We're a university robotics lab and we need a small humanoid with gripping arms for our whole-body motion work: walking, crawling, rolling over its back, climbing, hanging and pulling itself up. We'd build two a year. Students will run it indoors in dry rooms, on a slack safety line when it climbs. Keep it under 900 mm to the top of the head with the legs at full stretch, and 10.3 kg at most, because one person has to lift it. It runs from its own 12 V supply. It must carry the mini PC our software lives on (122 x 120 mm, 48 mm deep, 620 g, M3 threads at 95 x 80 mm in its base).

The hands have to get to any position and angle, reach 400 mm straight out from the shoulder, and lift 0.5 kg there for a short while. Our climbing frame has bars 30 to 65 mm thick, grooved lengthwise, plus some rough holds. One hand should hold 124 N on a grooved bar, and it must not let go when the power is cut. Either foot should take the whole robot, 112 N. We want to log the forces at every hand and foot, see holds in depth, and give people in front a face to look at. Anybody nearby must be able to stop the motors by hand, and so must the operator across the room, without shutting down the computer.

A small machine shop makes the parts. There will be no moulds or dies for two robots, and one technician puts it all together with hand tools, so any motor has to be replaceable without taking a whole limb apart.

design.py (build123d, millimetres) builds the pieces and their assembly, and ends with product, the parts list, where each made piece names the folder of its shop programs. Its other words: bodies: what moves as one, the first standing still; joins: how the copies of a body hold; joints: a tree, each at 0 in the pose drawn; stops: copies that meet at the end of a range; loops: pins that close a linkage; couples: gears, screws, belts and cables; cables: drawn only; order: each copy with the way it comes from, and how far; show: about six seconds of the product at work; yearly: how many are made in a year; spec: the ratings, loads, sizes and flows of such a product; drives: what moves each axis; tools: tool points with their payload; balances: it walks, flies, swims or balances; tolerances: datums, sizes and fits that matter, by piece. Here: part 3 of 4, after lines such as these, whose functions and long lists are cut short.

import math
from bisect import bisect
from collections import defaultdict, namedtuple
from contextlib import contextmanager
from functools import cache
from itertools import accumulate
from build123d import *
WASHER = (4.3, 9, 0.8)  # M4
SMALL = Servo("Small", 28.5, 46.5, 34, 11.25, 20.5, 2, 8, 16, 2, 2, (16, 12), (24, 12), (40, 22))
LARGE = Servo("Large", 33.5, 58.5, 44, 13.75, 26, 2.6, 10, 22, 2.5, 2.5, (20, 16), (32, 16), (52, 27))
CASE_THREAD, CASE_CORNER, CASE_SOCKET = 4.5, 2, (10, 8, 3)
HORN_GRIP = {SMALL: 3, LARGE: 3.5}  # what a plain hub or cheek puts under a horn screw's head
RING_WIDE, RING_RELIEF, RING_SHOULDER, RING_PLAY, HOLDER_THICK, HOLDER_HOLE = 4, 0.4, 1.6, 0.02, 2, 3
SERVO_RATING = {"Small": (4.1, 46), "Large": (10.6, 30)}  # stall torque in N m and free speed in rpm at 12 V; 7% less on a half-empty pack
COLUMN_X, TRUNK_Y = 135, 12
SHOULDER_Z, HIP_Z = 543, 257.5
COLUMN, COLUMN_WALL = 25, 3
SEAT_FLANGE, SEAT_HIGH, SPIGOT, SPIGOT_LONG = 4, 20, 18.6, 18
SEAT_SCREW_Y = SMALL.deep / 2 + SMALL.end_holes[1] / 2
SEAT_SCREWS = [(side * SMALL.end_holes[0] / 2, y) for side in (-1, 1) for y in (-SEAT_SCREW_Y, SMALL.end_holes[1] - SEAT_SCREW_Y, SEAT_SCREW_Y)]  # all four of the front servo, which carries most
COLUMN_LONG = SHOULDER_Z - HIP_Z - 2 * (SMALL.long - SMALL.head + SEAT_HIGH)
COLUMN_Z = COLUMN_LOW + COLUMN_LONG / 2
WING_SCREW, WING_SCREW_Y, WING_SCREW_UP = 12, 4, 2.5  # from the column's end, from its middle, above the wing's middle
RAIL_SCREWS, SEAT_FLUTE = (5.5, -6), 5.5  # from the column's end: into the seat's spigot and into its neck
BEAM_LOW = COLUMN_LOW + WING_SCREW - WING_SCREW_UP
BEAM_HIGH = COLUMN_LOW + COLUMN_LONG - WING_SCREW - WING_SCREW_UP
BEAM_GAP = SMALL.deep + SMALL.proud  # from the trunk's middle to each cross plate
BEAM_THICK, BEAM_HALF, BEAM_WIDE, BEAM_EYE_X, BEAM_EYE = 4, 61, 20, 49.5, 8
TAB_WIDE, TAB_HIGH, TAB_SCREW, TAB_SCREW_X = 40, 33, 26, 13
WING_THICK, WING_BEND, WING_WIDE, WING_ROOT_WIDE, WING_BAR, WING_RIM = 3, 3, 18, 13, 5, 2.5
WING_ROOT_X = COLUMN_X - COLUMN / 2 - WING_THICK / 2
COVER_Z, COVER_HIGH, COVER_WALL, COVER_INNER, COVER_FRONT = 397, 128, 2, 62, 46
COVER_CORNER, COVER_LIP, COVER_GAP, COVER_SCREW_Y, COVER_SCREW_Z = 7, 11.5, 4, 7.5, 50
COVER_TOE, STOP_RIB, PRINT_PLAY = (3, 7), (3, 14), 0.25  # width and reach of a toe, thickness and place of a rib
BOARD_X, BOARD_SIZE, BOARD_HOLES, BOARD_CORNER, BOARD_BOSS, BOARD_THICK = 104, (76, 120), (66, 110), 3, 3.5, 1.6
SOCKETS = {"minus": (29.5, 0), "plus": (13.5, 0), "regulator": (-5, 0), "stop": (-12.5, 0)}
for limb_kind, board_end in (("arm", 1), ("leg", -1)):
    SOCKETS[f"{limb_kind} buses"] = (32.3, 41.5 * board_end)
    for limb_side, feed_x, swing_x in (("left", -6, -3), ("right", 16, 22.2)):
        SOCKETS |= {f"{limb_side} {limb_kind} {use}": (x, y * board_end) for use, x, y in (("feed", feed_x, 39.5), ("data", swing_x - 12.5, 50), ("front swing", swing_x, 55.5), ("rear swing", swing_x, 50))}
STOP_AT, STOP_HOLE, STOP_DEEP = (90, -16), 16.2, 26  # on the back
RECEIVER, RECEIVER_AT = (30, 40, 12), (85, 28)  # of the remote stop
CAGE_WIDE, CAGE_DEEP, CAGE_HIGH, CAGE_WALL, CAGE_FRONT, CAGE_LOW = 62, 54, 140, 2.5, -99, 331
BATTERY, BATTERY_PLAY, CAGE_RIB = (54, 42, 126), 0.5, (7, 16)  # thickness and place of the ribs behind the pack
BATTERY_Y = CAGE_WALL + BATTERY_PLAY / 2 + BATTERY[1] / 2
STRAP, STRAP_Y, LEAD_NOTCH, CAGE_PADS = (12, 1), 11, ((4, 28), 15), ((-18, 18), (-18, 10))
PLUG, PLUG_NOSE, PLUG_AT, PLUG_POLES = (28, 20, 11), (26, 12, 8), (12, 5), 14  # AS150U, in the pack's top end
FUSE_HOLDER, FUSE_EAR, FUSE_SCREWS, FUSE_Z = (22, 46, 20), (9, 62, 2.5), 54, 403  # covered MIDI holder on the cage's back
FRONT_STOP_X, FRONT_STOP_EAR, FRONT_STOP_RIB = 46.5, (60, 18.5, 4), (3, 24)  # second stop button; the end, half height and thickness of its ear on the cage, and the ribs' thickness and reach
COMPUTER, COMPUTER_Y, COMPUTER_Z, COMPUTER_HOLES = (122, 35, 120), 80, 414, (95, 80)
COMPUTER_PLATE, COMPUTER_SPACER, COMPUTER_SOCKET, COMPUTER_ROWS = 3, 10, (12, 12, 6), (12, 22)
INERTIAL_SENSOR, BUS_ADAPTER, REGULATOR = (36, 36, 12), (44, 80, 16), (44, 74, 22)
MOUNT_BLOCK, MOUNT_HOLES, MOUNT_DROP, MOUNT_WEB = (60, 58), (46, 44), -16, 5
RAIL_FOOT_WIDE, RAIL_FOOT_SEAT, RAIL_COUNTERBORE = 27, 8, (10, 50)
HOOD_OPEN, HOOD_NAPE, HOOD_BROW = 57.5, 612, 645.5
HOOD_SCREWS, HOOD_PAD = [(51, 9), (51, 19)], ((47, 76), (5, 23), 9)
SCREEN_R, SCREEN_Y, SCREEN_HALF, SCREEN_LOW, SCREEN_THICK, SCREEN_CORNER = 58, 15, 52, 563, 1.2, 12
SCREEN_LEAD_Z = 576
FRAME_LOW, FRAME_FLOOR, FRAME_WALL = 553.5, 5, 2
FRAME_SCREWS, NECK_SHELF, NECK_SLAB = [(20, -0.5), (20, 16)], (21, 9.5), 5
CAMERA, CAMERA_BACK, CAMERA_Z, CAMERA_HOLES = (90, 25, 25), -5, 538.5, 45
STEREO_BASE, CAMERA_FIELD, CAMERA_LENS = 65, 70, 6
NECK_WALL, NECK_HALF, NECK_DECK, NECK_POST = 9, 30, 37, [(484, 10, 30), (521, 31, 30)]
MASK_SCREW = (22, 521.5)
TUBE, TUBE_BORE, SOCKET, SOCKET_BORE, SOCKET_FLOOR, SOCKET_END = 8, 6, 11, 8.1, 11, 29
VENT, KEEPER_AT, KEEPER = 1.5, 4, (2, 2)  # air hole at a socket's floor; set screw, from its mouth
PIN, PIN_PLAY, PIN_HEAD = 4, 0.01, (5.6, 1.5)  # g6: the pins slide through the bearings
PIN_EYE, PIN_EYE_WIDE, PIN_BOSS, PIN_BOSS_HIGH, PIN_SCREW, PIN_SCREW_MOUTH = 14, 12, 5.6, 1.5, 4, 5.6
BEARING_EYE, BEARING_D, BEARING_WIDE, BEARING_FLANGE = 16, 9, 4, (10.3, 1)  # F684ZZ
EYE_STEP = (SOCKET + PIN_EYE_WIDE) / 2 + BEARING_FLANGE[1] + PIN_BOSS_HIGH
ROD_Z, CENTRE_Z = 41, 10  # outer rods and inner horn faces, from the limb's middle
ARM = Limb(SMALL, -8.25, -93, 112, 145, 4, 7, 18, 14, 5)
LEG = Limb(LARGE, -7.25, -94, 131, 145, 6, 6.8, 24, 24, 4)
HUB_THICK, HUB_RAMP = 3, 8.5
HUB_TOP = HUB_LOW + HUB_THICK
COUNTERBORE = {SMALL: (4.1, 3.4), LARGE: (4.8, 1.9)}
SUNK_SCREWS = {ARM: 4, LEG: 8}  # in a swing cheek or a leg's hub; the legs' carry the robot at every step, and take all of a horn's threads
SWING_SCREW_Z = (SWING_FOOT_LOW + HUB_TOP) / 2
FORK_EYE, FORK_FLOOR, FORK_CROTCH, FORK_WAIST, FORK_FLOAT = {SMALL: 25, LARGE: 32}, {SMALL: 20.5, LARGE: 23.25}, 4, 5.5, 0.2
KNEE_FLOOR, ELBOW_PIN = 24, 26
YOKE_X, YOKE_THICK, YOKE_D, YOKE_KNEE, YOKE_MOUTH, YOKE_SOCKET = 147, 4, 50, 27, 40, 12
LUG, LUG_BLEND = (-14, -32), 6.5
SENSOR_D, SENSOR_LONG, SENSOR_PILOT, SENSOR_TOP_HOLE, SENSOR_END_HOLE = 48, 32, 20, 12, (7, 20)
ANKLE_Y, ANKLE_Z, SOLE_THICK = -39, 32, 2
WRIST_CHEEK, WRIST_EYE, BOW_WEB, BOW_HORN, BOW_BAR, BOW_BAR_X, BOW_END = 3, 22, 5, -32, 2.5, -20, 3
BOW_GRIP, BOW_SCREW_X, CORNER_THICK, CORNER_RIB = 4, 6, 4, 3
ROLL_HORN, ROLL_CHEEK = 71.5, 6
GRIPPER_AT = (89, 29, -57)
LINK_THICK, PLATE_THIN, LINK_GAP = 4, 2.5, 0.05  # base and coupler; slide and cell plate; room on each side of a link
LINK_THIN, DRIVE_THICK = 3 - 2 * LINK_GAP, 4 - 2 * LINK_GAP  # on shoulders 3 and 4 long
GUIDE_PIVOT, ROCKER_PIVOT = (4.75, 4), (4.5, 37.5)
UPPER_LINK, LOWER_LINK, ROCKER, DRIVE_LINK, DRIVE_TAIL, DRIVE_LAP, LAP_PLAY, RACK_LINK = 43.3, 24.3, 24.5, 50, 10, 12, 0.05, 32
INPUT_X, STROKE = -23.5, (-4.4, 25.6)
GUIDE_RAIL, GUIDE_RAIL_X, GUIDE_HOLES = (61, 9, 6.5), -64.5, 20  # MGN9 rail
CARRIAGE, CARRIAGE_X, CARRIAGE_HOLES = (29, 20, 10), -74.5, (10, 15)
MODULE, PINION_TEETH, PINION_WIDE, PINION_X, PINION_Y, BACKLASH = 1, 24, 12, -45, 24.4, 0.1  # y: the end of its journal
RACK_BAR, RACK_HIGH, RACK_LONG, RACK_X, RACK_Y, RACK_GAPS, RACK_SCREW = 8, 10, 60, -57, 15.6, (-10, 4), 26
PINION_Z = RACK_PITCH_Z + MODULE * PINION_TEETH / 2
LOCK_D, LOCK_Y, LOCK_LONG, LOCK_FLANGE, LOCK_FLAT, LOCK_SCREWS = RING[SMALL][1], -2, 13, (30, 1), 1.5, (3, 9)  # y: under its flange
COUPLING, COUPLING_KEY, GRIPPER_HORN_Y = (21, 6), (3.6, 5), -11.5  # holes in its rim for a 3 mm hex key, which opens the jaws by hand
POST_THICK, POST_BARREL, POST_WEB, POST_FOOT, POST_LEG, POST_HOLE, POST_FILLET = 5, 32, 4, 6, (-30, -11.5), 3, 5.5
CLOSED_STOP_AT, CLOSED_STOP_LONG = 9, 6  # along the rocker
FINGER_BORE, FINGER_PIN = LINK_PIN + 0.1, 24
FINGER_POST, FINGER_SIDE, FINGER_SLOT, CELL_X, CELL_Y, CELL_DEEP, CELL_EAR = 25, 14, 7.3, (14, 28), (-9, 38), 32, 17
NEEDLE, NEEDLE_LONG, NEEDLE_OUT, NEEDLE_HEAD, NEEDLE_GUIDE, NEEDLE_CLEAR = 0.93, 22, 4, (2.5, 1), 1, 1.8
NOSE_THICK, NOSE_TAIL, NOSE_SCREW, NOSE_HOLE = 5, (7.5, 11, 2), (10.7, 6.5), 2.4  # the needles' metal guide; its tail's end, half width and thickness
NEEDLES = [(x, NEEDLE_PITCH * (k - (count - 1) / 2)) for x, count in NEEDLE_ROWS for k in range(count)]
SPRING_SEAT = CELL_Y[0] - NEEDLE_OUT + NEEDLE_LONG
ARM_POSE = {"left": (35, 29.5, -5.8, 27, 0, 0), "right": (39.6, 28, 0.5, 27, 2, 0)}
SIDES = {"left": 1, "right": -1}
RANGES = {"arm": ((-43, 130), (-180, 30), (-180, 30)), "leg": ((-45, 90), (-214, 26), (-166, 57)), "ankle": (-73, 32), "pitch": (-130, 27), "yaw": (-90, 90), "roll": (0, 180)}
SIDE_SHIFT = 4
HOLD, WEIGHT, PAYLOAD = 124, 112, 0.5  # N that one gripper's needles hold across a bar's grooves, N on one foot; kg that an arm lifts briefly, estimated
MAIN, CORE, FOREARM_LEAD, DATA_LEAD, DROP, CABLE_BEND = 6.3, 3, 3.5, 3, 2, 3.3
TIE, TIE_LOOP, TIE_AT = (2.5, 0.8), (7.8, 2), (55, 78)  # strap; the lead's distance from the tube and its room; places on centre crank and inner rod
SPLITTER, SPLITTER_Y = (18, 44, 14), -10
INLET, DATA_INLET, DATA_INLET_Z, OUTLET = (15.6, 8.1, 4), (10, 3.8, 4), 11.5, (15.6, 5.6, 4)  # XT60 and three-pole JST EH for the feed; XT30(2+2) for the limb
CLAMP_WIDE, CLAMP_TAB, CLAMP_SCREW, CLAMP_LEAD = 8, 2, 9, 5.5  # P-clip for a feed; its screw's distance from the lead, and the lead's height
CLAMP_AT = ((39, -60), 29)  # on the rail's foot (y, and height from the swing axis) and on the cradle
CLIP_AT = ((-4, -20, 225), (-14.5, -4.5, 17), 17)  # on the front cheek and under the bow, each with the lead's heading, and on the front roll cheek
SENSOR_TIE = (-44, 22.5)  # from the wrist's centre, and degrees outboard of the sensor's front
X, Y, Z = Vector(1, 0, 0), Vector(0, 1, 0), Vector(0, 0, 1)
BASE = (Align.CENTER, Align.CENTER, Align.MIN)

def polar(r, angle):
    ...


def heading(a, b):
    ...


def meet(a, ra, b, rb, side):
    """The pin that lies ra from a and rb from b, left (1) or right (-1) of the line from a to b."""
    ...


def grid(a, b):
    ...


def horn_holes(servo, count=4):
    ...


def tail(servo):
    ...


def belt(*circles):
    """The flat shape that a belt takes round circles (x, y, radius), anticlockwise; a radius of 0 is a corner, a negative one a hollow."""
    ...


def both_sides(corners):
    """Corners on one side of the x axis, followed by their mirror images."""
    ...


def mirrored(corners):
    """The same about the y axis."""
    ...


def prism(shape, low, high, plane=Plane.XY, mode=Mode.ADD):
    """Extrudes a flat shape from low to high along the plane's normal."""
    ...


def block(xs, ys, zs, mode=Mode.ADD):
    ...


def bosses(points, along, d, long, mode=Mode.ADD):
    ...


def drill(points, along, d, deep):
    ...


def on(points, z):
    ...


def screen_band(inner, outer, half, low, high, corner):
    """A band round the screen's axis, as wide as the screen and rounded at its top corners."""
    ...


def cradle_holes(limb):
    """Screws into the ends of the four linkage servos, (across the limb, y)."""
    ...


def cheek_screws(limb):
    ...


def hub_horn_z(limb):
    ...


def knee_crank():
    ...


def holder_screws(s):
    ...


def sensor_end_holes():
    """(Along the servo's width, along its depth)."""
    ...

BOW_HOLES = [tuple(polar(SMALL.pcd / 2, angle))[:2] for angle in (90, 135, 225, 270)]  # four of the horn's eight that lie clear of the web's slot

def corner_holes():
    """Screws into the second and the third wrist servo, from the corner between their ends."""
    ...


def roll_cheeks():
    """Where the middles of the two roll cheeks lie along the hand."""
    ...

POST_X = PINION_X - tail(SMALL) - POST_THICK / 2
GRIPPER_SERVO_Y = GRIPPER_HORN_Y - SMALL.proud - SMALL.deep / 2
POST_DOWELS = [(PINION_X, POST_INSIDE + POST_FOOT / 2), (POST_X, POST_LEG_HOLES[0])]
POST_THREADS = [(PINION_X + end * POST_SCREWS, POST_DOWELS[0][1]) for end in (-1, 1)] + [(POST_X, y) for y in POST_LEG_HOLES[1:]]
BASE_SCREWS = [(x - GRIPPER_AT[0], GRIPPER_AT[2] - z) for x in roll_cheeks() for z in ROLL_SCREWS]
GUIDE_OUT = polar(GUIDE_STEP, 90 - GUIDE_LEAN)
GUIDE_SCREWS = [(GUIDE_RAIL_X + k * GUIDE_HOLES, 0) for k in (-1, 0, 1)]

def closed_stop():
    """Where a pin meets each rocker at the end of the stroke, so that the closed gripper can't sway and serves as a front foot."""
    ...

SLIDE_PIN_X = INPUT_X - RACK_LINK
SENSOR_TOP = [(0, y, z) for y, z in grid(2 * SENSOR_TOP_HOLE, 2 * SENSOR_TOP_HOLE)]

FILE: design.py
def make_computer():
    """Stands on z = 0; louvres in one side, sockets in the other and in its top edge."""
    wide, deep, high = COMPUTER
    with BuildPart() as computer:
        Box(wide, high, deep, align=BASE)
        fillet(computer.edges().filter_by(Axis.Z), 9)
        chamfer(computer.edges().group_by(Axis.Z)[-1], 4)
        for z, size in ((deep, 96), (deep + 13, 80)):
            with BuildSketch(Plane.XY.offset(z)):
                RectangleRounded(size, size, 8)
        loft()
        with Locations(*((-wide / 2, 16 * k, z) for k in range(-2, 3) for z in (8, 15, 22))):
            Box(3, 13, 3, mode=Mode.SUBTRACT)
        with Locations(*((0, high / 2, z) for z in COMPUTER_ROWS)):
            Box(*COMPUTER_SOCKET, mode=Mode.SUBTRACT)
        with Locations(*((wide / 2, 20 * k, COMPUTER_ROWS[0]) for k in range(-2, 3))):
            Box(*COMPUTER_SOCKET, mode=Mode.SUBTRACT)
        drill(on(grid(*COMPUTER_HOLES), 0), Z, 3, 6)
    return computer.part


def make_depth_camera():
    """Stands on its back, z = 0; projector and colour camera lie between the two imagers."""
    wide, deep, high = CAMERA
    with BuildPart() as camera:
        with BuildSketch():
            SlotOverall(wide, high)
        extrude(amount=deep)
        drill([(side * x, 0, deep) for side in (-1, 1) for x in (STEREO_BASE / 2, 5)], -Z, CAMERA_LENS, 0.8)
        drill([(side * CAMERA_HOLES / 2, 0, 0) for side in (-1, 1)], Z, 3, 4)
    return camera.part


def make_screen():
    return screen_band(SCREEN_R - SCREEN_THICK, SCREEN_R, SCREEN_HALF, SCREEN_LOW, HOOD_BROW - 0.5, SCREEN_CORNER)


def make_strap():
    """Over the battery's top and under the cage's floor; origin as the cage's."""
    wide, thick = STRAP
    half, low, top = BATTERY[0] / 2, -CAGE_HIGH / 2, CAGE_WALL - CAGE_HIGH / 2 + BATTERY[2]
    with BuildPart() as strap:
        block((-half - thick, half + thick), (STRAP_Y - wide / 2, STRAP_Y + wide / 2), (low - thick, top + thick))
        block((-half, half), (STRAP_Y - wide, STRAP_Y + wide), (low, top), Mode.SUBTRACT)
    return strap.part


def make_cable_tie(d, lead, room):
    """Round a tube on z and the lead that lies beside it toward x."""
    wide, thick = TIE
    with BuildPart() as tie:
        prism(belt((0, 0, d / 2 + thick), (lead, 0, room + thick)), -wide / 2, wide / 2)
        prism(belt((0, 0, d / 2), (lead, 0, room)), -wide / 2, wide / 2, mode=Mode.SUBTRACT)
    return tie.part


def make_stop_button():
    """16 mm mushroom switch; the panel's face is z = 0."""
    with BuildPart() as button:
        bosses([(0, 0, 0)], Z, 22, 5)
        bosses([(0, 0, 0)], Z, 14, 10)
        bosses([(0, 0, 10)], Z, 28, 10)
        fillet(button.edges().group_by(Axis.Z)[-1], 4)
        bosses([(0, 0, 0)], -Z, 16, 8)
        bosses([(0, 0, 0)], -Z, 14, STOP_DEEP)
    return button.part


# ---------------------------------------------------------------- placing the copies


class Frame:
    """An origin and three axes; a mirrored frame serves the other side with the same symmetric pieces."""

    def __init__(self, o=(0, 0, 0), x=X, y=Y, z=Z):
        self.o, self.x, self.y, self.z = Vector(o), x, y, z
        self.hand = 1 if x.cross(y).dot(z) > 0 else -1

    def way(self, v):
        v = Vector(v)
        return self.x * v.X + self.y * v.Y + self.z * v.Z

    def at(self, p):
        return self.o + self.way(p)

    def sub(self, o=(0, 0, 0), x=None, z=Z):
        x = x or (X if abs(z.X) < 0.9 else Y)
        return Frame(self.at(o), self.way(x), self.way(z.cross(x)), self.way(z))

    def turned(self, angle, o=(0, 0, 0), about=Z):
        return self.sub(o, *(v.rotate(Axis((0, 0, 0), about), angle) for v in (X, Z)))

    def mirrored(self, y=1, z=1):
        return Frame(self.o, self.x, self.y * y, self.z * z)

    def location(self, flat):
        return Location(Plane(self.o, x_dir=self.x, z_dir=self.z * (self.hand if flat else 1)))


# Pieces that are symmetric about their XY plane; the others that serve both sides are so about XZ
FLAT = {"Roll cheek", "Gripper base", "Coupler", "Finger", "Slide", "Side box"}
WORLD = Frame()
places, bodies, screw_kinds = defaultdict(list), defaultdict(list, trunk=[]), {}
joins, joints, loops, couples, drives, tools, cables, loads, stops, order = ([] for _ in range(10))
open_steps, harness = [[]], {}


def copy(piece, frame, body):
    places[piece].append(frame.location(piece in FLAT))
    bodies[body].append(name := f"{piece}-{len(places[piece])}")
    return name


def step(names, way=None, travel=40, **more):
    open_steps[-1].append({"put": names, **({"from": list(way), "travel": travel} if way and open_steps[-1] else {}), **more})


def put(piece, frame, body, way=Z, travel=40):
    """Places a copy, which comes in from the frame's direction way."""
    step([name := copy(piece, frame, body)], frame.way(way), travel)
    return name


@contextmanager
def aside(name, way=None, travel=40):
    """What is placed inside is built on the bench, and then comes in from way."""
    open_steps.append([])
    yield
    order.append({"group": name, "steps": open_steps.pop()})
    step(["@" + name], way, travel)


def screws(kind, d, long, frame, points, out, body, **way_in):
    """Screws whose heads bear at the points and look toward out."""
    title = {"ISO4762": "Cap screw", "ISO7380": "Button screw", "ISO10642": "Flush screw", "ISO4026": "Set screw", "TAPPING": "Tapping screw"}[kind]
    size = f"{'M' * (kind != 'TAPPING')}{d}x{long:g}"
    screw_kinds[piece := f"{title} {size}"] = (kind, d, long, f"{kind} {size}")
    step([copy(piece, frame.sub(p, z=out), body) for p in points], None if way_in else frame.way(out), long + 1, **way_in)


def hinge(name, on, moves, frame, **more):
    joints.append({"name": name, "type": "hinge", "on": on, "moves": moves, "at": list(frame.o), "axis": list(frame.z * frame.hand), **more})


def loop(first, second, frame):
    loops.append({"between": [first, second], "at": list(frame.o), "axis": list(frame.z)})


def drive(joint, by, servo, count=1):
    """Stall torque as the peak, and a fifth of it for steady work. Of two servos that share an axis, by names one"""
    stall, rpm = SERVO_RATING[servo.name]
    drives.append({"joint": joint, "by": by, "rated": round(0.2 * stall * count, 2), "peak": stall * count, "speed": 6 * rpm})


def servo(s, frame, case_body, output_body, turn=0, idler=False, way=Z, travel=40):
    names = [copy(f"{s.name} servo", frame, case_body), copy(f"{s.name} {'horn and idler' if idler else 'horn'}", frame.turned(turn), output_body)]
    step(names, frame.way(way), travel)
    return names


def horn_screws(s, face, grip, body, reach=None, kind="ISO4762", count=4, **way_in):
    """Screws through what lies on a horn's face, as long as the horn allows."""
    screws(kind, s.thread, grip + (reach or s.reach), face, on(horn_holes(s, count), grip), Z, body, **way_in)


def in_bearing(s, holder, case_body, piece, face, body, way, travel):
    """A hub with its support bearing. The inner ring is pressed on the hub at the bench; the outer ring slides into the holder with retaining compound."""
    bearing = {SMALL: "Horn bearing", LARGE: "Crank bearing"}[s]
    with aside(f"{piece.lower()} {len(places[piece]) + 1}", way, travel):
        hub = put(piece, face, body)
        step(rings := [copy(f"{bearing} outer", face, case_body), copy(f"{bearing} inner", face, body)], -face.z, 6)
    joins.extend([[rings[0], holder, "glue"], [rings[1], hub, "press"]])
    return hub

def supported(s, case, case_body, piece, face, body, grip, limb):
    """A hub on a horn; its bearing centres the holder, and only then are the holder's screws tightened."""
    holder = put({SMALL: "Small holder", LARGE: "Bearing holder"}[s], case.sub((0, 0, -s.proud)), case_body, Z, 8)
    hub = in_bearing(s, holder, case_body, piece, face, body, face.z, 10)
    horn_screws(s, face, grip, body, count=SUNK_SCREWS[limb])
    screws("ISO7380", 2.5, 6, case, on(holder_screws(s), HOLDER_THICK - s.proud), Z, case_body)
    return hub


def bearings(frame, housing, outer_body, inner_body, bearing="Pivot bearing", spacer="Bearing spacer"):
    """A flanged bearing in each side of an eye, pressed in by its outer ring; a sleeve lies between the inner rings."""
    for way in (Z, -Z):
        if way == -Z:
            put(spacer, frame, inner_body, way, SOCKET)
        seat = frame.sub(way * (SOCKET / 2 + BEARING_FLANGE[1]), X, way)
        names = [copy(f"{bearing} outer", seat, outer_body), copy(f"{bearing} inner", seat, inner_body)]
        step(names, seat.z, 6)
        joins.append([names[0], housing, "press"])


def tube(frame, start, end, body, sockets, way=X):
    name = put(f"Tube {end - start:g}", frame.sub((start, 0, 0)), body, way, 25)
    joins.extend([name, socket, "glue"] for socket in sockets)
    return name


def bonded(piece, frame, body, on_tube, floor=SOCKET_FLOOR, z=0):
    """A rod end is clocked on a flat plate, with a ground rod through its eye and its neighbour's, and its keeper is nipped up finger-tight."""
    joins.append([name := put(piece, frame, body, -X, 25), on_tube, "glue"])
    screws("ISO4026", *KEEPER, frame, [(floor + SOCKET_END - SOCKET_FLOOR - KEEPER_AT, 0, z - TUBE / 2 - KEEPER[1])], -Z, body)
    return name


def set_screw(frame, body):
    screws("ISO4026", 3, PIN_SCREW, frame, [((PIN_PLAY - PIN) / 2 - PIN_SCREW, 0, 0)], -X, body)


def clip(frame, body, on_piece):
    joins.append([put("Cable clip", frame, body, Z, 10), on_piece, "glue"])


def feed_clamp(frame, body, *screw):
    put("Feed clamp", frame, body, Z, 10)
    screws(*screw, frame, [(CLAMP_SCREW, 0, CLAMP_TAB)], Z, body)


def tied(piece, frame, body, on_piece):
    step([tie := copy(piece, frame, body)], in_place="tied")
    joins.append([tie, on_piece, "tie"])


def swing_frame(side, kind):
    """On a swing axis, in the trunk: x outboard, z away from the column."""
    return Frame((SIDES[side] * COLUMN_X, 0, SHOULDER_Z if kind == "arm" else HIP_Z), X * SIDES[side], Y, Z if kind == "arm" else -Z)


def limb_root(side, kind):
    """On a swing axis, in the limb: x along the limb, z along the crank axes."""
    return WORLD.turned(90 - SIDES[side] * (90 - ARM_POSE[side][0]) * (kind == "arm"), swing_frame(side, kind).o, Y)


# ---------------------------------------------------------------- trunk and head


def place_trunk():
    middle = Frame((0, TRUNK_Y, 0))
    posture = middle.sub((BEAM_EYE_X, 0, BEAM_HIGH))
    swing = {}
    for side, sign in SIDES.items():
        with aside(f"{side} column", *((X * sign, 40) if sign < 0 else ())):
            column = middle.sub((sign * COLUMN_X, 0, COLUMN_Z))
            put("Column", column, "trunk")
            for kind, limb, cheek, out in (("arm", ARM, "Shoulder cheek", Z), ("leg", LEG, "Hip cheek", -Z)):
                axis, root, cradle_body = Frame(swing_frame(side, kind).o), limb_root(side, kind), f"{side} {kind} cradle"
                seat, cases = axis.sub(-out * tail(SMALL), -X * out.Z, -out), [(way, axis.sub(way * BEAM_GAP, -out, way)) for way in (-Y, Y)]
                with aside(f"{side} {kind} swing drive", out, 30):
                    put("Servo seat", seat, "trunk")
                    for way, case in cases:
                        swing[side, kind] = servo(SMALL, case, "trunk", cradle_body, way.Y * sign * (ARM_POSE[side][0] - 90) * (kind == "arm"), way=-X)
                    screws("ISO4762", 2.5, 8, seat, on(SEAT_SCREWS, SEAT_FLANGE), Z, "trunk")
                    for way, case in cases:
                        supported(SMALL, case, "trunk", cheek, root.sub(way * BEAM_GAP, X, way), cradle_body, HUB_TOP - COUNTERBORE[SMALL][1], limb)
            for z in (BEAM_LOW, BEAM_HIGH):
                frame = middle.sub((0, 0, z), X * sign)
                if z == BEAM_HIGH and sign > 0:
                    put("Posture wing", frame, "trunk", -X)
                else:
                    put("Wing", frame, "trunk", -X)
                screws("ISO4762", 3, 14, frame, [(WING_ROOT_X - WING_THICK / 2, y, WING_SCREW_UP) for y in (-WING_SCREW_Y, WING_SCREW_Y)], -X, "trunk")
        if sign > 0:
            put("Posture block", posture, "trunk", -X, 20)
            screws("ISO4762", 2.5, 8, posture, [(tail(SMALL) + WING_THICK, y, z) for y, z in grid(2 * SEAT_SCREW_Y, SMALL.end_holes[0])], X, "trunk")
            for way in (-Y, Y):
                for z, up in ((BEAM_LOW, 1), (BEAM_HIGH, -1)):
                    frame = middle.sub(way * (BEAM_GAP + BEAM_THICK / 2) + Z * z, X * (-way.Y * up), way)
                    put("Cross plate", frame, "trunk")
                    horn_screws(SMALL, frame.sub((-way.Y * up * BEAM_EYE_X, 0, -BEAM_THICK / 2)), BEAM_THICK, "trunk", WING_THICK + 1)
    for way in (-Y, Y):
        for z in (BEAM_LOW, BEAM_HIGH):
            horn_screws(SMALL, middle.sub(way * BEAM_GAP + Vector(-BEAM_EYE_X, 0, z), X, way), BEAM_THICK, "trunk", WING_THICK + 1)
    return swing


def place_head():
    with aside("head", Z, 60):
        neck = put("Neck", WORLD, "trunk")
        for end in (-1, 1):
            joins.append([put("Insert", WORLD.sub((0, TRUNK_Y + end * (BEAM_GAP - PRINT_PLAY), BEAM_HIGH), X, Y * end), "trunk", Z, 8), neck, "press"])  # melted in
        put("Depth camera", WORLD.sub((0, CAMERA_BACK, CAMERA_Z), X, -Y), "trunk")
        screws("ISO4762", 3, 12, WORLD, [(side * CAMERA_HOLES / 2, CAMERA_BACK + NECK_WALL, CAMERA_Z) for side in (-1, 1)], Y, "trunk")
        frame = put("Screen frame", WORLD, "trunk")
        screws("TAPPING", 2.9, 13, WORLD, on(mirrored(FRAME_SCREWS), FRAME_LOW + FRAME_FLOOR), Z, "trunk")
        joins.append([put("Screen", WORLD, "trunk", -Y), frame, "glue"])
        put("Hood", WORLD, "trunk", Y, 100)
        screws("TAPPING", 2.9, 13, WORLD, on(mirrored(HOOD_SCREWS), FRAME_LOW), -Z, "trunk")
        put("Mask", WORLD, "trunk", -Y)
        screws("TAPPING", 2.9, 16, WORLD, [(side * MASK_SCREW[0], CAMERA_BACK + NECK_WALL, MASK_SCREW[1]) for side in (-1, 1)], Y, "trunk")
    for way in (-Y, Y):
        screws("ISO4762", 3, 8, WORLD, [way * (BEAM_GAP + BEAM_THICK) + Vector(0, TRUNK_Y, BEAM_HIGH)], way, "trunk")


def place_equipment():
    back = TRUNK_Y + BEAM_GAP + BEAM_THICK
    tabs = (BEAM_LOW + TAB_SCREW, BEAM_HIGH - TAB_SCREW)
    with aside("computer mount", Y):
        mount = put("Computer mount", Frame((0, back, COMPUTER_Z)), "trunk")
        joins.append([put("Inertial sensor", WORLD.sub((0, back, COMPUTER_Z + MOUNT_DROP), X, -Y), "trunk"), mount, "glue"])
    screws("ISO4762", 3, 8, WORLD, [(x, back + MOUNT_WEB, z) for x in (-TAB_SCREW_X, TAB_SCREW_X) for z in tabs], Y, "trunk")
    rear = WORLD.sub((0, COMPUTER_Y, COMPUTER_Z), -X, Y)
    face = -COMPUTER_SPACER
    put("Computer plate", rear.sub((0, 0, face - COMPUTER_PLATE / 2)), "trunk")
    screws("TAPPING", 2.9, 13, rear, [(x, y + MOUNT_DROP, face) for x, y in grid(*MOUNT_HOLES)], Z, "trunk")
    step([copy("Spacer", rear.sub((x, y, face)), "trunk") for x, y in grid(*COMPUTER_HOLES)], Y, 20)
    put("Computer", rear, "trunk")
    screws("ISO4762", 3, 18, rear, on(grid(*COMPUTER_HOLES), face - COMPUTER_PLATE), -Z, "trunk")
    cage = Frame((0, CAGE_FRONT, CAGE_LOW + CAGE_HIGH / 2))
    harness["fuse"] = WORLD.sub((CAGE_RIB[1], CAGE_FRONT + CAGE_DEEP, FUSE_Z), -X, Y)
    with aside("battery cage", -Y):
        holder = put("Battery cage", cage, "trunk")
        put("Main fuse", harness["fuse"], "trunk", Z, 10)
        screws("TAPPING", 2.9, 9.5, harness["fuse"], [(0, end * FUSE_SCREWS / 2, FUSE_EAR[2]) for end in (-1, 1)], Z, "trunk")
        harness["front stop"] = cage.sub((FRONT_STOP_X, CAGE_DEEP - FRONT_STOP_EAR[2], 0), X, -Y)
        put("Stop button", harness["front stop"], "trunk")
        put("Stop button nut", harness["front stop"].sub((0, 0, -FRONT_STOP_EAR[2]), X, -Z), "trunk", Z, 26)
    screws("ISO4762", 3, 8, WORLD, [(0, TRUNK_Y - BEAM_GAP - BEAM_THICK - 4, z) for z in tabs], -Y, "trunk")
    pack = cage.sub((0, BATTERY_Y, CAGE_WALL - CAGE_HIGH / 2))
    battery = put("Battery", pack, "trunk", Z, CAGE_HIGH)
    step([strap := copy("Battery strap", cage, "trunk")], in_place="wound")
    joins.extend([[strap, battery, "tie"], [strap, holder, "tie"]])
    harness["battery"] = pack.sub((*PLUG_AT, BATTERY[2]))
    joins.append([put("Battery plug", harness["battery"], "trunk", Z, 20), battery, "press"])
    for sign, way, unit in ((1, -Y, "Power board"), (-1, -Y, "Bus adapter"), (-1, Y, "Regulator"), (1, Y, "Stop button")):
        box = Frame((0, TRUNK_Y, COVER_Z), X * sign, -way, Z)
        with aside(f"{unit.lower()} box", way, 50):
            cover = put("Stop box" if unit == "Stop button" else "Side box", box.mirrored(z=box.hand), "trunk")
            wall = box.mirrored(z=box.hand).sub((BOARD_X, COVER_WALL - COVER_FRONT, 0), -X, Y)
            if unit == "Power board":
                joins.extend([put("Board insert", wall.sub(p), "trunk", Z, 8), cover, "press"] for p in on(grid(*BOARD_HOLES), BOARD_BOSS))  # melted in
                board = put(unit, wall.sub((0, 0, BOARD_BOSS)), "trunk")
                joins.extend([put("Terminal boot", wall.sub((*SOCKETS[pole], BOARD_BOSS + BOARD_THICK)), "trunk", Z, 10), board, "glue"] for pole in ("plus", "minus"))
                screws("ISO7380", 3, 5, wall, on(grid(*BOARD_HOLES), BOARD_BOSS + BOARD_THICK), Z, "trunk")
            elif unit == "Stop button":
                panel = box.mirrored(z=box.hand).sub((STOP_AT[0], -COVER_FRONT, STOP_AT[1]), X, -Y)
                put(unit, panel, "trunk")
                put("Stop button nut", panel.sub((0, 0, -COVER_WALL), X, -Z), "trunk", Z, 26)
                joins.append([put("Stop receiver", wall.sub((BOARD_X - RECEIVER_AT[0], RECEIVER_AT[1], 0)), "trunk"), cover, "glue"])
            else:
                joins.append([put(unit, wall.sub((10, 0, 0)), "trunk"), cover, "glue"])
        screws("ISO7380", 2.5, 5, box, [(COLUMN_X + COLUMN / 2 + COVER_WALL, -COVER_SCREW_Y, end * COVER_SCREW_Z) for end in (-1, 1)], X, "trunk")
    for side, sign in SIDES.items():
        with aside(f"{side} rail", Y):
            put("Back rail", Frame((sign * COLUMN_X, 0, 0)), "trunk")
            for kind in ("arm", "leg"):
                feed_clamp(swing_frame(side, kind).sub((-RAIL_FOOT_WIDE / 2, *CLAMP_AT[0]), -Y, -X), "trunk", "TAPPING", 2.9, 9.5)
        way_in = [[0, 60, 0], [sign * 80, 0, 0]]
        seats = [Vector(sign * COLUMN_X, TRUNK_Y + COLUMN / 2 + RAIL_FOOT_SEAT, COLUMN_Z + end * (COLUMN_LONG / 2 - z)) for end in (-1, 1) for z in RAIL_SCREWS]
        step([copy("Washer", WORLD.sub(p, X, Y), "trunk") for p in seats], path=way_in)
        screws("ISO4762", 4, 20, WORLD, [p + Y * WASHER[2] for p in seats], Y, "trunk", path=way_in)


# ---------------------------------------------------------------- limbs


def place_limb(side, kind, limb, crank_angle, shank_angle, swing_drive):
    """A crossed five-bar on its swing cradle. Gives the frame of the sensor's free end."""
    s, name, part, root = limb.servo, f"{side} {kind}", "Shoulder" if limb is ARM else "Hip", limb_root(side, kind)
    cradle_body, cranks, centre, shank, rods = (f"{name} {b}" for b in ("cradle", "outer cranks", "centre crank", "yoke", "inner rods"))
    front, rear = Vector(limb.crank_x, limb.front_y), Vector(limb.crank_x, limb.front_y + s.wide)
    elbow = front + polar(limb.crank, crank_angle)
    lug = elbow + Vector(YOKE_X + LUG[0], LUG[1]).rotate(Axis.Z, shank_angle)
    knee = meet(rear, limb.crank, lug, limb.inner, -1)
    outer, middle = root.turned(crank_angle, front), root.turned(heading(rear, knee), rear)
    forearm, inner = root.turned(shank_angle, elbow), root.turned(heading(knee, lug), knee)
    floor = limb.crank_x + tail(s)

    with aside(name, root.x, 60):
        base = put(f"{part} plate", root.sub((floor + limb.plate / 2, 0, 0), Z * SIDES[side], -X * SIDES[side]), cradle_body)
        joins.append([put("Bus splitter", root.sub((floor + limb.plate, SPLITTER_Y, 0), -Z, X), cradle_body), base, "glue"])
        feed_clamp(root.sub((floor + limb.plate, CLAMP_AT[1], 0), Z * SIDES[side], X), cradle_body, "ISO7380", 3, 6)
        with aside(f"{name} centre drive", -root.x, 60):
            servo(s, root.sub(rear - Z * CENTRE_Z), cradle_body, centre, heading(rear, knee))
            crank = put(f"{kind.capitalize()} fork", middle, centre, Z, 10)
            horn_screws(s, middle.sub(-Z * CENTRE_Z), HORN_GRIP[s], centre, path=[list(root.z * 3 * CENTRE_Z)])
            with aside(f"{name} second centre servo", root.z, 10):
                centre_drive, face = servo(s, root.sub(rear + Z * CENTRE_Z, X, -Z), cradle_body, centre, -heading(rear, knee)), middle.sub(Z * CENTRE_Z, X, -Z)
                put(f"{s.name} square", face, centre, Z, 5)
                horn_screws(s, face, HORN_GRIP[s], centre)
            rod = tube(middle, FORK_FLOOR[s], limb.crank - SOCKET_FLOOR, centre, [crank])
            lead_ways = [(rod, middle.sub(X * TIE_AT[0], -Y, X), centre)]
            pivot = middle.sub((limb.crank, 0, 0), -X)
            bearings(pivot, bonded("Bearing end", pivot, centre, rod), centre, rods)
        pin_ends = []
        for way in (Z, -Z):
            with aside(f"{name} outer drive {len(pin_ends) + 1}", root.z * way.Z, 30):
                case, face = root.sub(front + way * hub_horn_z(limb), X, way), outer.sub(way * hub_horn_z(limb), X, way)
                outer_drive = servo(s, case, cradle_body, cranks, way.Z * crank_angle)
                if limb is LEG:
                    hub, end = supported(s, case, cradle_body, "Leg hub", face, cranks, HUB_TOP - COUNTERBORE[s][1], limb), ("Knee end", KNEE_FLOOR, -knee_crank())
                else:
                    hub, end = put("Arm hub", face, cranks), ("Pin end", SOCKET_FLOOR, 0)
                    horn_screws(s, face, HUB_THICK, cranks)
                rod = tube(face.sub((0, 0, limb.hub_z)), limb.hub_floor, limb.crank - end[1], cranks, [hub])
                pin_ends.append(outer.sub(X * limb.crank + way * (ROD_Z + EYE_STEP), -X, -way))
                bonded(end[0], pin_ends[-1], cranks, rod, *end[1:])
        screws("ISO4762", 2.5, 8, root, [(floor + limb.plate, y, z) for z, y in cradle_holes(limb)], X, cradle_body)
        with aside(f"{name} forearm", root.x, 40):
            hold = forearm.sub((YOKE_X, 0, 0))
            yoke = put("Yoke", hold, shank)
            bearings(hold.sub(LUG), yoke, shank, rods)
            rod_ends = []
            for way in (Z, -Z):
                pivot = forearm.sub(way * ROD_Z, X, -way)
                rod = tube(pivot, SOCKET_FLOOR, YOKE_X - YOKE_MOUTH + SOCKET_END - SOCKET_FLOOR, shank, [yoke], -X)
                if limb is LEG:
                    bearings(pivot, bonded("Shank end", pivot, shank, rod), shank, cranks, "Knee bearing", "Knee spacer")
                else:
                    bearings(pivot, bonded("Bearing end", pivot, shank, rod), shank, cranks)
            for way in (Z, -Z):
                with aside(f"{name} inner rod {len(rod_ends) + 1}", -inner.x, 30):
                    rod_ends.append([inner.sub(way * EYE_STEP, X, -way), inner.sub(X * limb.inner + way * EYE_STEP, -X, -way)])
                    rod = tube(rod_ends[-1][0], SOCKET_FLOOR, limb.inner - SOCKET_FLOOR, rods, [])
                    lead_ways += [(rod, inner.sub(X * TIE_AT[1] + Z * EYE_STEP, Y, X), rods)] * (way == Z)
                    for end in rod_ends[-1]:
                        bonded("Pin end", end, rods, rod)
            put("Pivot pin", inner.sub((limb.inner, 0, -EYE_STEP - PIN_EYE_WIDE / 2)), rods, Z, 42)
            for ends in rod_ends:
                set_screw(ends[1], rods)
            harness[name, "sensor"] = put("Force sensor", hold, shank, X)
            screws("ISO4762", 3, 8, hold, [(-YOKE_THICK, y, z) for _, y, z in SENSOR_TOP], -X, shank)
        put("Pivot pin", inner.sub((0, 0, -EYE_STEP - PIN_EYE_WIDE / 2)), rods, Z, 42)
        for ends, end in zip(rod_ends, pin_ends):
            set_screw(ends[0], rods)
            put("Elbow pin", end.sub((0, 0, EYE_STEP + SOCKET / 2 + BEARING_FLANGE[1]), X, -Z), cranks, -Z, ELBOW_PIN + 2)
            set_screw(end, cranks)
    screws("ISO4762", 2.5, 10, root, [(floor + limb.plate, end * (BEAM_GAP + SWING_SCREW_Z), z) for z in cheek_screws(limb) for end in (-1, 1)], X, cradle_body,
           **({"path": [list(root.x * 25), list(root.y * 150)]} if limb is ARM else {}))
    for rod, frame, on_body in lead_ways:
        tied("Cable tie", frame, on_body, rod)

    swing, sweep, bend = RANGES[kind]
    lift = Frame(root.o).sub(z=Y * -SIDES[side])
    hinge(f"{name} swing", "trunk", cradle_body, lift, range=[swing[0] + (ARM_POSE[side][0] if limb is ARM else 0), swing[1] + (ARM_POSE[side][0] if limb is ARM else 0)])
    hinge(f"{name} outer crank", cradle_body, cranks, outer, range=list(sweep))
    hinge(f"{name} centre crank", cradle_body, centre, middle, range=list(bend))
    hinge(f"{name} rear pivot", cranks, shank, forearm)
    hinge(f"{name} front pivot", centre, rods, inner)
    loop(shank, rods, root.sub(lug))
    drive(f"{name} swing", swing_drive, SMALL, 2)
    drive(f"{name} outer crank", outer_drive, s, 2)
    drive(f"{name} centre crank", centre_drive, s, 2)
    harness[name] = (root, middle, inner, forearm.sub((YOKE_X, 0, 0)))
    return forearm.sub((YOKE_X + SENSOR_LONG, 0, 0))


def place_leg(side, swing_drive):
    name = f"{side} leg"
    hip, ankle = Vector(LEG.crank_x, LEG.front_y), Vector(HIP_Z - ANKLE_Z, ANKLE_Y)
    knee = meet(hip, LEG.crank, ankle, YOKE_X + SENSOR_LONG + LEG.adapter + tail(LARGE), 1)
    end = place_limb(side, "leg", LEG, heading(hip, knee), heading(knee, ankle), swing_drive)
    shank, foot_body, shoe = f"{name} yoke", f"{side} foot", end.sub(x=Y, z=X)
    horn = end.sub((LEG.adapter + tail(LARGE), 0, -LARGE.deep / 2 - LARGE.proud), -X, -Z)
    with aside(f"{name} ankle", end.x, 30):
        put("Ankle shoe", shoe, shank)
        ankle_drive = servo(LARGE, horn, shank, foot_body, heading(knee, ankle), True, -X)
        screws("ISO10642", 2.5, 10, shoe, on(grid(*LARGE.end_holes), 0), -Z, shank)
    screws("ISO4762", 2.5, 10, shoe, on(sensor_end_holes(), LEG.adapter), Z, shank)
    foot = Frame((SIDES[side] * COLUMN_X, ANKLE_Y, ANKLE_Z))
    with aside(foot_body, -Z, 40):
        joins.append([truss := put("Foot", foot, foot_body), put("Sole", foot.sub((0, 0, -ANKLE_Z)), foot_body, -Z, 10), "glue"])
    for way in (X, -X):
        face = foot.sub(way * (LARGE.deep / 2 + LARGE.proud), Z.cross(way), way)
        joins.append([put("Ankle plate", face, foot_body, Z, 10), truss, "press"])
        horn_screws(LARGE, face, HORN_GRIP[LARGE], foot_body, count=8 if way.dot(horn.z) > 0 else 4)
    hinge(f"{side} ankle", shank, foot_body, foot.sub(z=X), range=list(RANGES["ankle"]))
    drive(f"{side} ankle", ankle_drive, LARGE)
    loads.append({"on": truss, "newtons": WEIGHT, "way": list(Z), "at": list(foot.at(Z * (SOLE_THICK - ANKLE_Z)))})


def place_arm(side, swing_drive):
    name, sign = f"{side} arm", SIDES[side]
    _, crank_angle, forearm_angle, pitch, yaw, roll = ARM_POSE[side]
    end = place_limb(side, "arm", ARM, crank_angle, forearm_angle, swing_drive).mirrored(z=sign)
    shank, bow_body, corner_body, hand_body = f"{name} yoke", f"{side} wrist bow", f"{side} wrist corner", f"{side} hand"
    centre, adapter, half = end.sub((ARM.adapter + tail(SMALL), 0, 0)), end.sub(x=Z, z=X), SMALL.deep / 2 + SMALL.proud
    bow = centre.turned(pitch, about=Y)
    corner = bow.turned(yaw)
    hand = corner.turned(roll, about=X)

    def cheek(way):
        piece = put("Wrist cheek", frame := bow.sub(way * (half + WRIST_CHEEK / 2), -Z, way), bow_body, Z, 10)
        screws("ISO10642", 2.5, 8, frame, [(-BOW_HORN - BOW_WEB / 2, y, WRIST_CHEEK / 2) for y in (-BOW_SCREW_X, BOW_SCREW_X)], Z, bow_body)
        return piece

    with aside(f"{name} wrist", end.x, 30):
        put("Wrist adapter", adapter, shank)
        first = servo(SMALL, centre.sub(-Y * half, -X, -Y), shank, bow_body, -pitch, True, -X)
        screws("ISO10642", 2.5, 8, adapter, on(grid(*SMALL.end_holes), 0), -Z, shank)
    screws("ISO10642", 2.5, 8, adapter, on(sensor_end_holes(), ARM.adapter), Z, shank)
    with aside(f"{side} hand", bow.x, 60):
        third = servo(SMALL, corner.sub(X * ROLL_HORN, -Z, X), corner_body, hand_body, roll, True)
        for x, out in zip(roll_cheeks(), (X, -X)):
            roll_cheek = put("Roll cheek", hand.sub((x, 0, 0), Y, X), hand_body, Z * out.X, 10)
            horn_screws(SMALL, hand.sub(X * x - out * (ROLL_CHEEK / 2), Y, out), ROLL_CHEEK, hand_body, kind="ISO10642")
            if out == X:
                clip(hand.sub((x + ROLL_CHEEK / 2, CLIP_AT[2], 0), Z, X), hand_body, roll_cheek)
        angle = corner.sub((tail(SMALL), 0, -tail(SMALL)))
        put("Wrist corner", angle, corner_body, -Z)
        screws("ISO4762", 2.5, 8, angle, [(x, y, -CORNER_THICK) for x, y, _ in corner_holes()[1]], -Z, corner_body)
        second = servo(SMALL, corner.sub(Z * BOW_HORN), corner_body, bow_body, -yaw, True, -Z)
        screws("ISO4762", 2.5, 8, angle, [(CORNER_THICK, y, z) for _, y, z in corner_holes()[0]], X, corner_body)
        stirrup = put("Wrist bow", bow.sub(Z * BOW_HORN), bow_body, -X)
        screws("ISO4762", SMALL.thread, BOW_GRIP + SMALL.reach, bow.sub(Z * BOW_HORN), on(BOW_HOLES, BOW_GRIP), Z, bow_body)
        horn_screws(SMALL, bow.sub(Z * (BOW_HORN - 2 * half), X, -Z), BOW_END, bow_body, kind="ISO10642")
        cheek(Y)
        place_gripper(side, hand.sub(GRIPPER_AT, X, Y), hand_body)
    front_cheek = cheek(-Y)
    for way in (Y, -Y):
        horn_screws(SMALL, bow.sub(way * half, -Z, way), WRIST_CHEEK, bow_body, kind="ISO10642")
    (x, z, aim), (under_x, under_y, under_aim), _ = CLIP_AT
    clips = [bow.sub((x, -half - WRIST_CHEEK, z), X, -Y).turned(aim - 90), bow.turned(under_aim + 90, (under_x, under_y, BOW_HORN - 2 * half - BOW_END)).sub(x=X, z=-Z)]
    for frame, on_piece in zip(clips, (front_cheek, stirrup)):
        clip(frame, bow_body, on_piece)
    tie = centre.sub(X * SENSOR_TIE[0], -Y, X).turned(-SENSOR_TIE[1])
    tied("Sensor tie", tie, shank, harness[name, "sensor"])
    for axis, on_body, moves, frame, by, now in (("pitch", shank, bow_body, bow.sub(z=Y), first, pitch), ("yaw", bow_body, corner_body, corner, second, yaw), ("roll", corner_body, hand_body, hand.sub(z=X), third, roll)):
        hinge(f"{side} wrist {axis}", on_body, moves, frame, range=[limit - now for limit in RANGES[axis]])
        drive(f"{side} wrist {axis}", by, SMALL)
    harness[side] = (centre, bow, corner, hand, tie, clips)

def place_gripper(side, base, hand_body):
    """A whippletree: the rack moves the input pin, which is free to shift sideways, so that both fingers land."""
    thin, deck = LINK_THIN + LINK_GAP, CARRIAGE[2] + PLATE_THIN
    rocker_z, drive_z = LINK_GAP + LINK_THIN / 2, thin + LINK_GAP + DRIVE_THICK / 2
    front, rack_link_z = -LINK_THICK - rocker_z, drive_z + DRIVE_THICK / 2 + rocker_z
    slide_body, link_body, pinion_body = (f"{side} {b}" for b in ("rack", "rack link", "pinion"))
    pin_d, slide_pin = Vector(INPUT_X, 0), Vector(SLIDE_PIN_X, 0)
    mm_per_degree = math.pi * MODULE * PINION_TEETH / 360

    def bar(piece, frame, a, b, z, body, way, over=Z):
        return put(piece, frame.turned(heading(a, b), a + Z * z).sub(x=X, z=over), body, way * over.Z, 20)

    def pivot(long, frame, p, z, out, body):
        return put(f"Shoulder screw {long:g}", frame.sub(p + Z * z, X, out), body, Z, long + 4)

    with aside(f"{side} gripper", base.z, 30):
        base_plate = put("Gripper base", base.sub((0, 0, -LINK_THICK / 2)), hand_body)
        step([copy("Guide rail", base.sub((GUIDE_RAIL_X, 0, 0)), hand_body), copy("Carriage", base.sub((CARRIAGE_X, 0, 0)), slide_body)], base.z, 20)
        screws("ISO7380", 4, 8, base, on(GUIDE_SCREWS, -LINK_THICK), -Z, hand_body)
        fingers = []
        for finger_name, hand in (("inner", 1), ("outer", -1)):
            f, b = base.mirrored(y=hand), {p: f"{side} {finger_name} {p}" for p in ("rocker", "drive link", "upper link", "upper guide", "coupler", "lower link", "lower guide", "finger")}
            rocker_pin, guide = Vector(ROCKER_PIVOT), Vector(GUIDE_PIVOT)
            cross = meet(pin_d, DRIVE_LINK, rocker_pin, ROCKER, -1)
            tip = pin_d + polar(DRIVE_LINK + DRIVE_TAIL, heading(pin_d, cross))
            knuckle = meet(guide, UPPER_LINK, tip, LOWER_LINK, 1)
            back, out = X * (-2 * GUIDE_PIVOT[0]), GUIDE_OUT
            bar("Upper link", f, guide, knuckle, front, b["upper link"], -Z)
            pivot(3, f, guide, -LINK_THICK, -Z, hand_body)
            bar("Upper link", f, guide + back, knuckle + back, front, b["upper guide"], -Z)
            pivot(3, f, guide + back, -LINK_THICK, -Z, hand_body)
            coupler = put("Coupler", f.sub(knuckle - Z * (LINK_THICK / 2)), b["coupler"], Z, 20)
            pivot(3, f, knuckle + back, -LINK_THICK, -Z, b["coupler"])
            bar("Lower link", f, knuckle, tip, rocker_z, b["lower link"], Z)
            joins.append([pivot(10, f, knuckle, thin + LINK_GAP, -Z, b["coupler"]), coupler, "glue"])
            put("Nut", f.sub(knuckle + Z * (thin + LINK_GAP)), b["coupler"], Z, 5)
            bar("Lower link", f, knuckle + out, tip + out, rocker_z, b["lower guide"], Z)
            pivot(3, f, knuckle + out, 0, Z, b["coupler"])
            joins.append([stop := put("Stop pin", f.sub((*closed_stop(), LINK_THIN - CLOSED_STOP_LONG)), hand_body, Z, 10), base_plate, "glue"])
            stops.append({"joint": f"{side} gripper", "at": round(STROKE[0] / mm_per_degree), "between": [bar("Rocker", f, rocker_pin, cross, rocker_z, b["rocker"], Z), stop]})
            pivot(3, f, rocker_pin, 0, Z, hand_body)
            bar("Drive link", f, pin_d, cross, drive_z, b["drive link"], Z, Z * hand)
            pivot(4, f, cross, thin, Z, b["rocker"])
            finger = f.sub(tip + Z * (LINK_GAP + drive_z + DRIVE_THICK / 2) / 2)
            with aside(b["finger"], f.x, 30):
                cell, nose = put("Finger", finger, b["finger"]), finger.sub(Y * (CELL_Y[0] + NOSE_THICK), X, -Y)
                put("Needle guide", nose, b["finger"], Z, 10)
                screws("TAPPING", 2.2, 9.5, nose, on(both_sides([NOSE_SCREW]), NOSE_TAIL[2]), Z, b["finger"])
                step([copy("Needle", finger.sub((x, SPRING_SEAT, z), X, Y), b["finger"]) for x, z in NEEDLES], finger.y, 55)
                step([copy("Needle spring", finger.sub((x, SPRING_SEAT + NEEDLE_HEAD[1], z), X, Y), b["finger"]) for x, z in NEEDLES], finger.y, 30)
                lid = finger.sub((sum(CELL_X) / 2, CELL_Y[1] + PLATE_THIN / 2, 0), X, Y)
                put("Cell plate", lid, b["finger"], Z, 10)
                screws("TAPPING", 2.2, 9.5, lid, [(0, y, PLATE_THIN / 2) for y in (-CELL_EAR, CELL_EAR)], Z, b["finger"])
            for p in (Vector(), out):
                joins.append([put("Finger pin 24", finger.sub(p + Z * (FINGER_PIN / 2), X, -Z), b["finger"], -Z, FINGER_PIN + 1), cell, "glue"])
            for joint, on_body, p, z in (("rocker", hand_body, rocker_pin, rocker_z), ("drive link", link_body, pin_d, drive_z), ("upper link", hand_body, guide, front), ("upper guide", hand_body, guide + back, front),
                                         ("coupler", b["upper link"], knuckle, front), ("lower link", b["coupler"], knuckle, rocker_z), ("lower guide", b["coupler"], knuckle + out, rocker_z), ("finger", b["lower link"], tip, rocker_z)):
                hinge(f"{b[joint]} pin", on_body, b[joint], f.sub(p + Z * z))
            for first, second, p, z in (("rocker", "drive link", cross, drive_z), ("upper guide", "coupler", knuckle + back, front), ("lower guide", "finger", tip + out, rocker_z), ("drive link", "finger", tip, drive_z)):
                loop(b[first], b[second], f.sub(p + Z * z))
            fingers.append(finger.at((sum(CELL_X) / 2, CELL_Y[0], 0)))
            loads.append({"on": cell, "newtons": HOLD / 2, "way": list(base.x), "at": list(fingers[-1])})
        bar("Rack link", base, slide_pin, pin_d, rack_link_z, link_body, Z)
        put("Shoulder screw 4", base.sub(pin_d + Z * (rack_link_z - LINK_THIN / 2), X, -Z), link_body, Z, 16)
        with aside(f"{side} rack slide", base.z, 20):
            put("Slide", base.sub((0, 0, deck - PLATE_THIN / 2)), slide_body)
            rack = put("Rack", base.sub((RACK_X, RACK_Y, deck)), slide_body)
            screws("ISO4762", 2, 8, base, [(RACK_X + end * RACK_SCREW, RACK_Y, CARRIAGE[2]) for end in (-1, 1)], -Z, slide_body)
        screws("ISO7380", 3, 5, base, [(CARRIAGE_X + x, y, deck) for x, y in grid(*CARRIAGE_HOLES)], Z, slide_body)
        pivot(3, base, slide_pin, rack_link_z + LINK_THIN / 2, Z, link_body)
        for p in POST_DOWELS:
            joins.append([put("Post dowel", base.sub((*p, -LINK_THICK)), hand_body, Z, 10), base_plate, "glue"])
        with aside(f"{side} gripper drive", base.z, 30):
            post, lock = put("Servo post" if base.hand > 0 else "Right servo post", base, hand_body), base.sub((PINION_X, LOCK_Y, PINION_Z), Z, Y)
            step(locking := [copy("Grip lock", lock, hand_body), copy("Grip lock shaft", lock.turned(90), pinion_body)], -base.y, 30)
            screws("ISO4026", 3, PIN_SCREW, lock, [(LOCK_D / 2 - LOCK_FLAT + PIN_SCREW, 0, z) for z in LOCK_SCREWS], X, hand_body)
            pinion = in_bearing(SMALL, post, hand_body, "Pinion", base.sub((PINION_X, PINION_Y, PINION_Z), -X, -Y), pinion_body, base.y, 20)
        screws("ISO7380", 2.5, 10, base, on(POST_THREADS, -LINK_THICK), -Z, hand_body)
    screws("ISO4762", 2.5, 10, base, on(BASE_SCREWS, 0), Z, hand_body)
    with aside(f"{side} gripper servo", -base.y, 10):
        motor = servo(SMALL, horn := base.sub((PINION_X, GRIPPER_HORN_Y, PINION_Z), -X, Y), hand_body, pinion_body)
        put("Horn coupling", horn, pinion_body, Z, 5)
        horn_screws(SMALL, horn, COUPLING[1], pinion_body)
    screws("ISO4762", 2.5, 8, base, [(POST_X - POST_THICK / 2, GRIPPER_SERVO_Y + y, PINION_Z + z) for z, y in grid(*SMALL.end_holes)], -X, hand_body)

    hinge(f"{side} gripper", hand_body, pinion_body, base.sub((PINION_X, LOCK_Y, PINION_Z), X, -Y), range=[round(end / mm_per_degree) for end in STROKE], holds_by=locking)
    joints.append({"name": slide_body, "type": "slide", "on": hand_body, "moves": slide_body, "at": list(base.at((CARRIAGE_X, 0, GUIDE_RAIL[2]))), "axis": list(base.x), "range": list(STROKE)})
    hinge(f"{side} side shift", slide_body, link_body, base.sub(slide_pin + Z * rack_link_z), range=[-SIDE_SHIFT, SIDE_SHIFT], holds_by="load")
    couples.append({"follows": slide_body, "drive": f"{side} gripper", "ratio": mm_per_degree, "between": [rack, pinion]})
    # The controller limits the gripper to 1.5 N m, 125 N on the rack. The robot hangs by the needles, in a bar's grooves or on rough stone, which puts 1.1 N m
    # on the pinion; the roller lock holds that, with or without power, and the servo rests. Friction alone holds about 40 N on a smooth bar.
    drive(f"{side} gripper", motor, SMALL)
    tools.append({"on": base_plate, "at": list((fingers[0] + fingers[1]) / 2), "payload_kg": PAYLOAD})


# ---------------------------------------------------------------- harness


def course(r, *legs):
    """Straight runs and round bends, as (body, point, direction); each leg is (body, frame, corners)."""
    corners = [(body, frame.at(p)) for body, frame, points in legs for p in points]
    ways = [(b[1] - a[1]).normalized() for a, b in zip(corners, corners[1:])]
    through = [(*corners[0], ways[0])]
    for (body, p), u, v in zip(corners[1:], ways, ways[1:]):
        half = math.radians(u.get_angle(v)) / 2
        through += [(body, p - u * (r * math.tan(half)), u), (body, p + (v - u).normalized() * (r / math.cos(half) - r), (u + v).normalized()), (body, p + v * (r * math.tan(half)), v)]
    return [*through, (*corners[-1], ways[-1])]


def beside(through, offset, twist=0):
    """The course of a core that keeps its place in a bundle, which twists evenly from end to end."""
    steps = list(zip([through[0], *through], through))
    shifted, rate = [], twist / sum((b[1] - a[1]).length for a, b in steps)
    for (_, last, u), (body, p, v) in steps:
        offset = (offset - (u + v) * (offset.dot(v) / (1 + u.dot(v)))).rotate(Axis((0, 0, 0), v), rate * (p - last).length)
        shifted.append((body, p + offset, (v + v.cross(offset) * math.radians(rate)).normalized()))
    return shifted


def lay(d, through):
    cables.append({"d": d, "finish": "#8f9194 plastic", "through": [[body, list(p), list(way)] for body, p, way in through]})


def cable(d, *legs):
    lay(d, course(CABLE_BEND * d, *legs))


def socket(s):
    """A servo's side socket: from its shaft toward its end, from its middle to the socket's floor, and from its middle toward its back."""
    return s.long / 2 - s.head, s.wide / 2 - CASE_SOCKET[2], s.deep / 2 - 3 - CASE_SOCKET[1] / 2


def outlet(name):
    return Vector(BOARD_X - SOCKETS[name][0], TRUNK_Y - COVER_FRONT + COVER_WALL + BOARD_BOSS + BOARD_THICK, COVER_Z + SOCKETS[name][1])


def wire_trunk():
    def lead(d, *points):
        cable(d, ("trunk", WORLD, points))
    stop, supply = map(outlet, ("stop", "regulator"))
    unit_x, wall = 10 - BOARD_X, COVER_FRONT - COVER_WALL
    hub_y, regulator_y, receiver_y = TRUNK_Y - wall + BUS_ADAPTER[2], TRUNK_Y + wall - REGULATOR[2], TRUNK_Y + wall - RECEIVER[2]
    side, row, gap = COMPUTER_SOCKET[0] / 2 - COMPUTER[0] / 2, COMPUTER_Y + COMPUTER_ROWS[0], COMPUTER_Y - COMPUTER_SPACER - COMPUTER_PLATE - 4
    plug_plus, plug_minus = (harness["battery"].at((pole * PLUG_POLES / 2, PLUG[1] / 2, PLUG[2] / 2)) for pole in (-1, 1))
    fuse_out, fuse_in = (harness["fuse"].at((0, end * (FUSE_HOLDER[1] / 2 - OUTLET[2]), FUSE_HOLDER[2] / 2)) for end in (-1, 1))
    plus, minus = map(outlet, ("plus", "minus"))
    lead(MAIN, plug_plus, (fuse_in.X, fuse_in.Y, plug_plus.Z), fuse_in)
    lead(MAIN, fuse_out, fuse_out - Z * 33, (50, 2, 366), (plus.X, 14, plus.Z), plus)
    lead(MAIN, plug_minus, (36, -8, 447), (minus.X, 12, minus.Z), minus)
    for pole in (-1, 1):
        x, high, low = STOP_AT[0] + pole * 1.25, COVER_Z - STOP_AT[1], COVER_Z - RECEIVER_AT[1] + 12
        lead(DROP, (x, TRUNK_Y + COVER_FRONT - STOP_DEEP, high), (x, 23, high), (x, 23, low), (x, receiver_y, low))
    front = harness["front stop"].at((0, 0, -STOP_DEEP))
    lead(DROP, front, (front.X, 30, front.Z), (76, 30, low), (76, receiver_y, low))
    x, z = RECEIVER_AT[0], COVER_Z - RECEIVER_AT[1] - 5
    lead(DATA_LEAD, stop, (stop.X, 22, stop.Z), (x, 22, z), (x, receiver_y, z))
    z = COVER_Z - 26
    lead(DATA_LEAD, supply, (supply.X, 12, supply.Z), (supply.X - 10, 12, z), (unit_x, 12, z), (unit_x, regulator_y, z))
    for kind, out in (("arm", 1), ("leg", -1)):  # each carries two limbs' RS-485 pairs and their ground
        plug, z = outlet(f"{kind} buses"), COVER_Z + out * 34
        lead(DATA_LEAD, (unit_x, hub_y, z), (unit_x, 4, z), (plug.X, 4, plug.Z), plug)
    z = COMPUTER_Z - 40
    lead(DATA_LEAD, (unit_x + REGULATOR[0] / 2, gap - 21, z), (-50, gap - 21, z), (-50, gap, z), (-74, gap, z), (-74, row, z), (side, row, z))
    z = COMPUTER_Z - 20
    lead(DATA_LEAD, (side, row, z), (-74, row, z), (-74, gap, z), (-50, gap, z), (-50, 20, z), (unit_x - 10, 20, z), (unit_x - 10, hub_y, z))
    z = COMPUTER_Z + MOUNT_DROP + 8
    lead(DATA_LEAD, (0, TRUNK_Y + BEAM_GAP + BEAM_THICK - INERTIAL_SENSOR[2], z), (0, 24, z), (unit_x + 10, 24, z), (unit_x + 10, hub_y, z))
    top, over = COMPUTER_Z + COMPUTER[2] / 2 - COMPUTER_SOCKET[1] / 2, NECK_POST[0][0] + 6
    lead(DATA_LEAD, (0, row, top), (0, row, over), (0, 16, over), (0, 16, CAMERA_Z), (NECK_HALF + 5, 16, CAMERA_Z), (NECK_HALF + 5, CAMERA_BACK, CAMERA_Z))
    row = COMPUTER_Y + COMPUTER_ROWS[1]
    lead(DATA_LEAD, (0, row, top), (0, row, over + 4), (0, 27, over + 4), (0, 27, SCREEN_LEAD_Z), (0, SCREEN_Y - SCREEN_R + SCREEN_THICK, SCREEN_LEAD_Z))
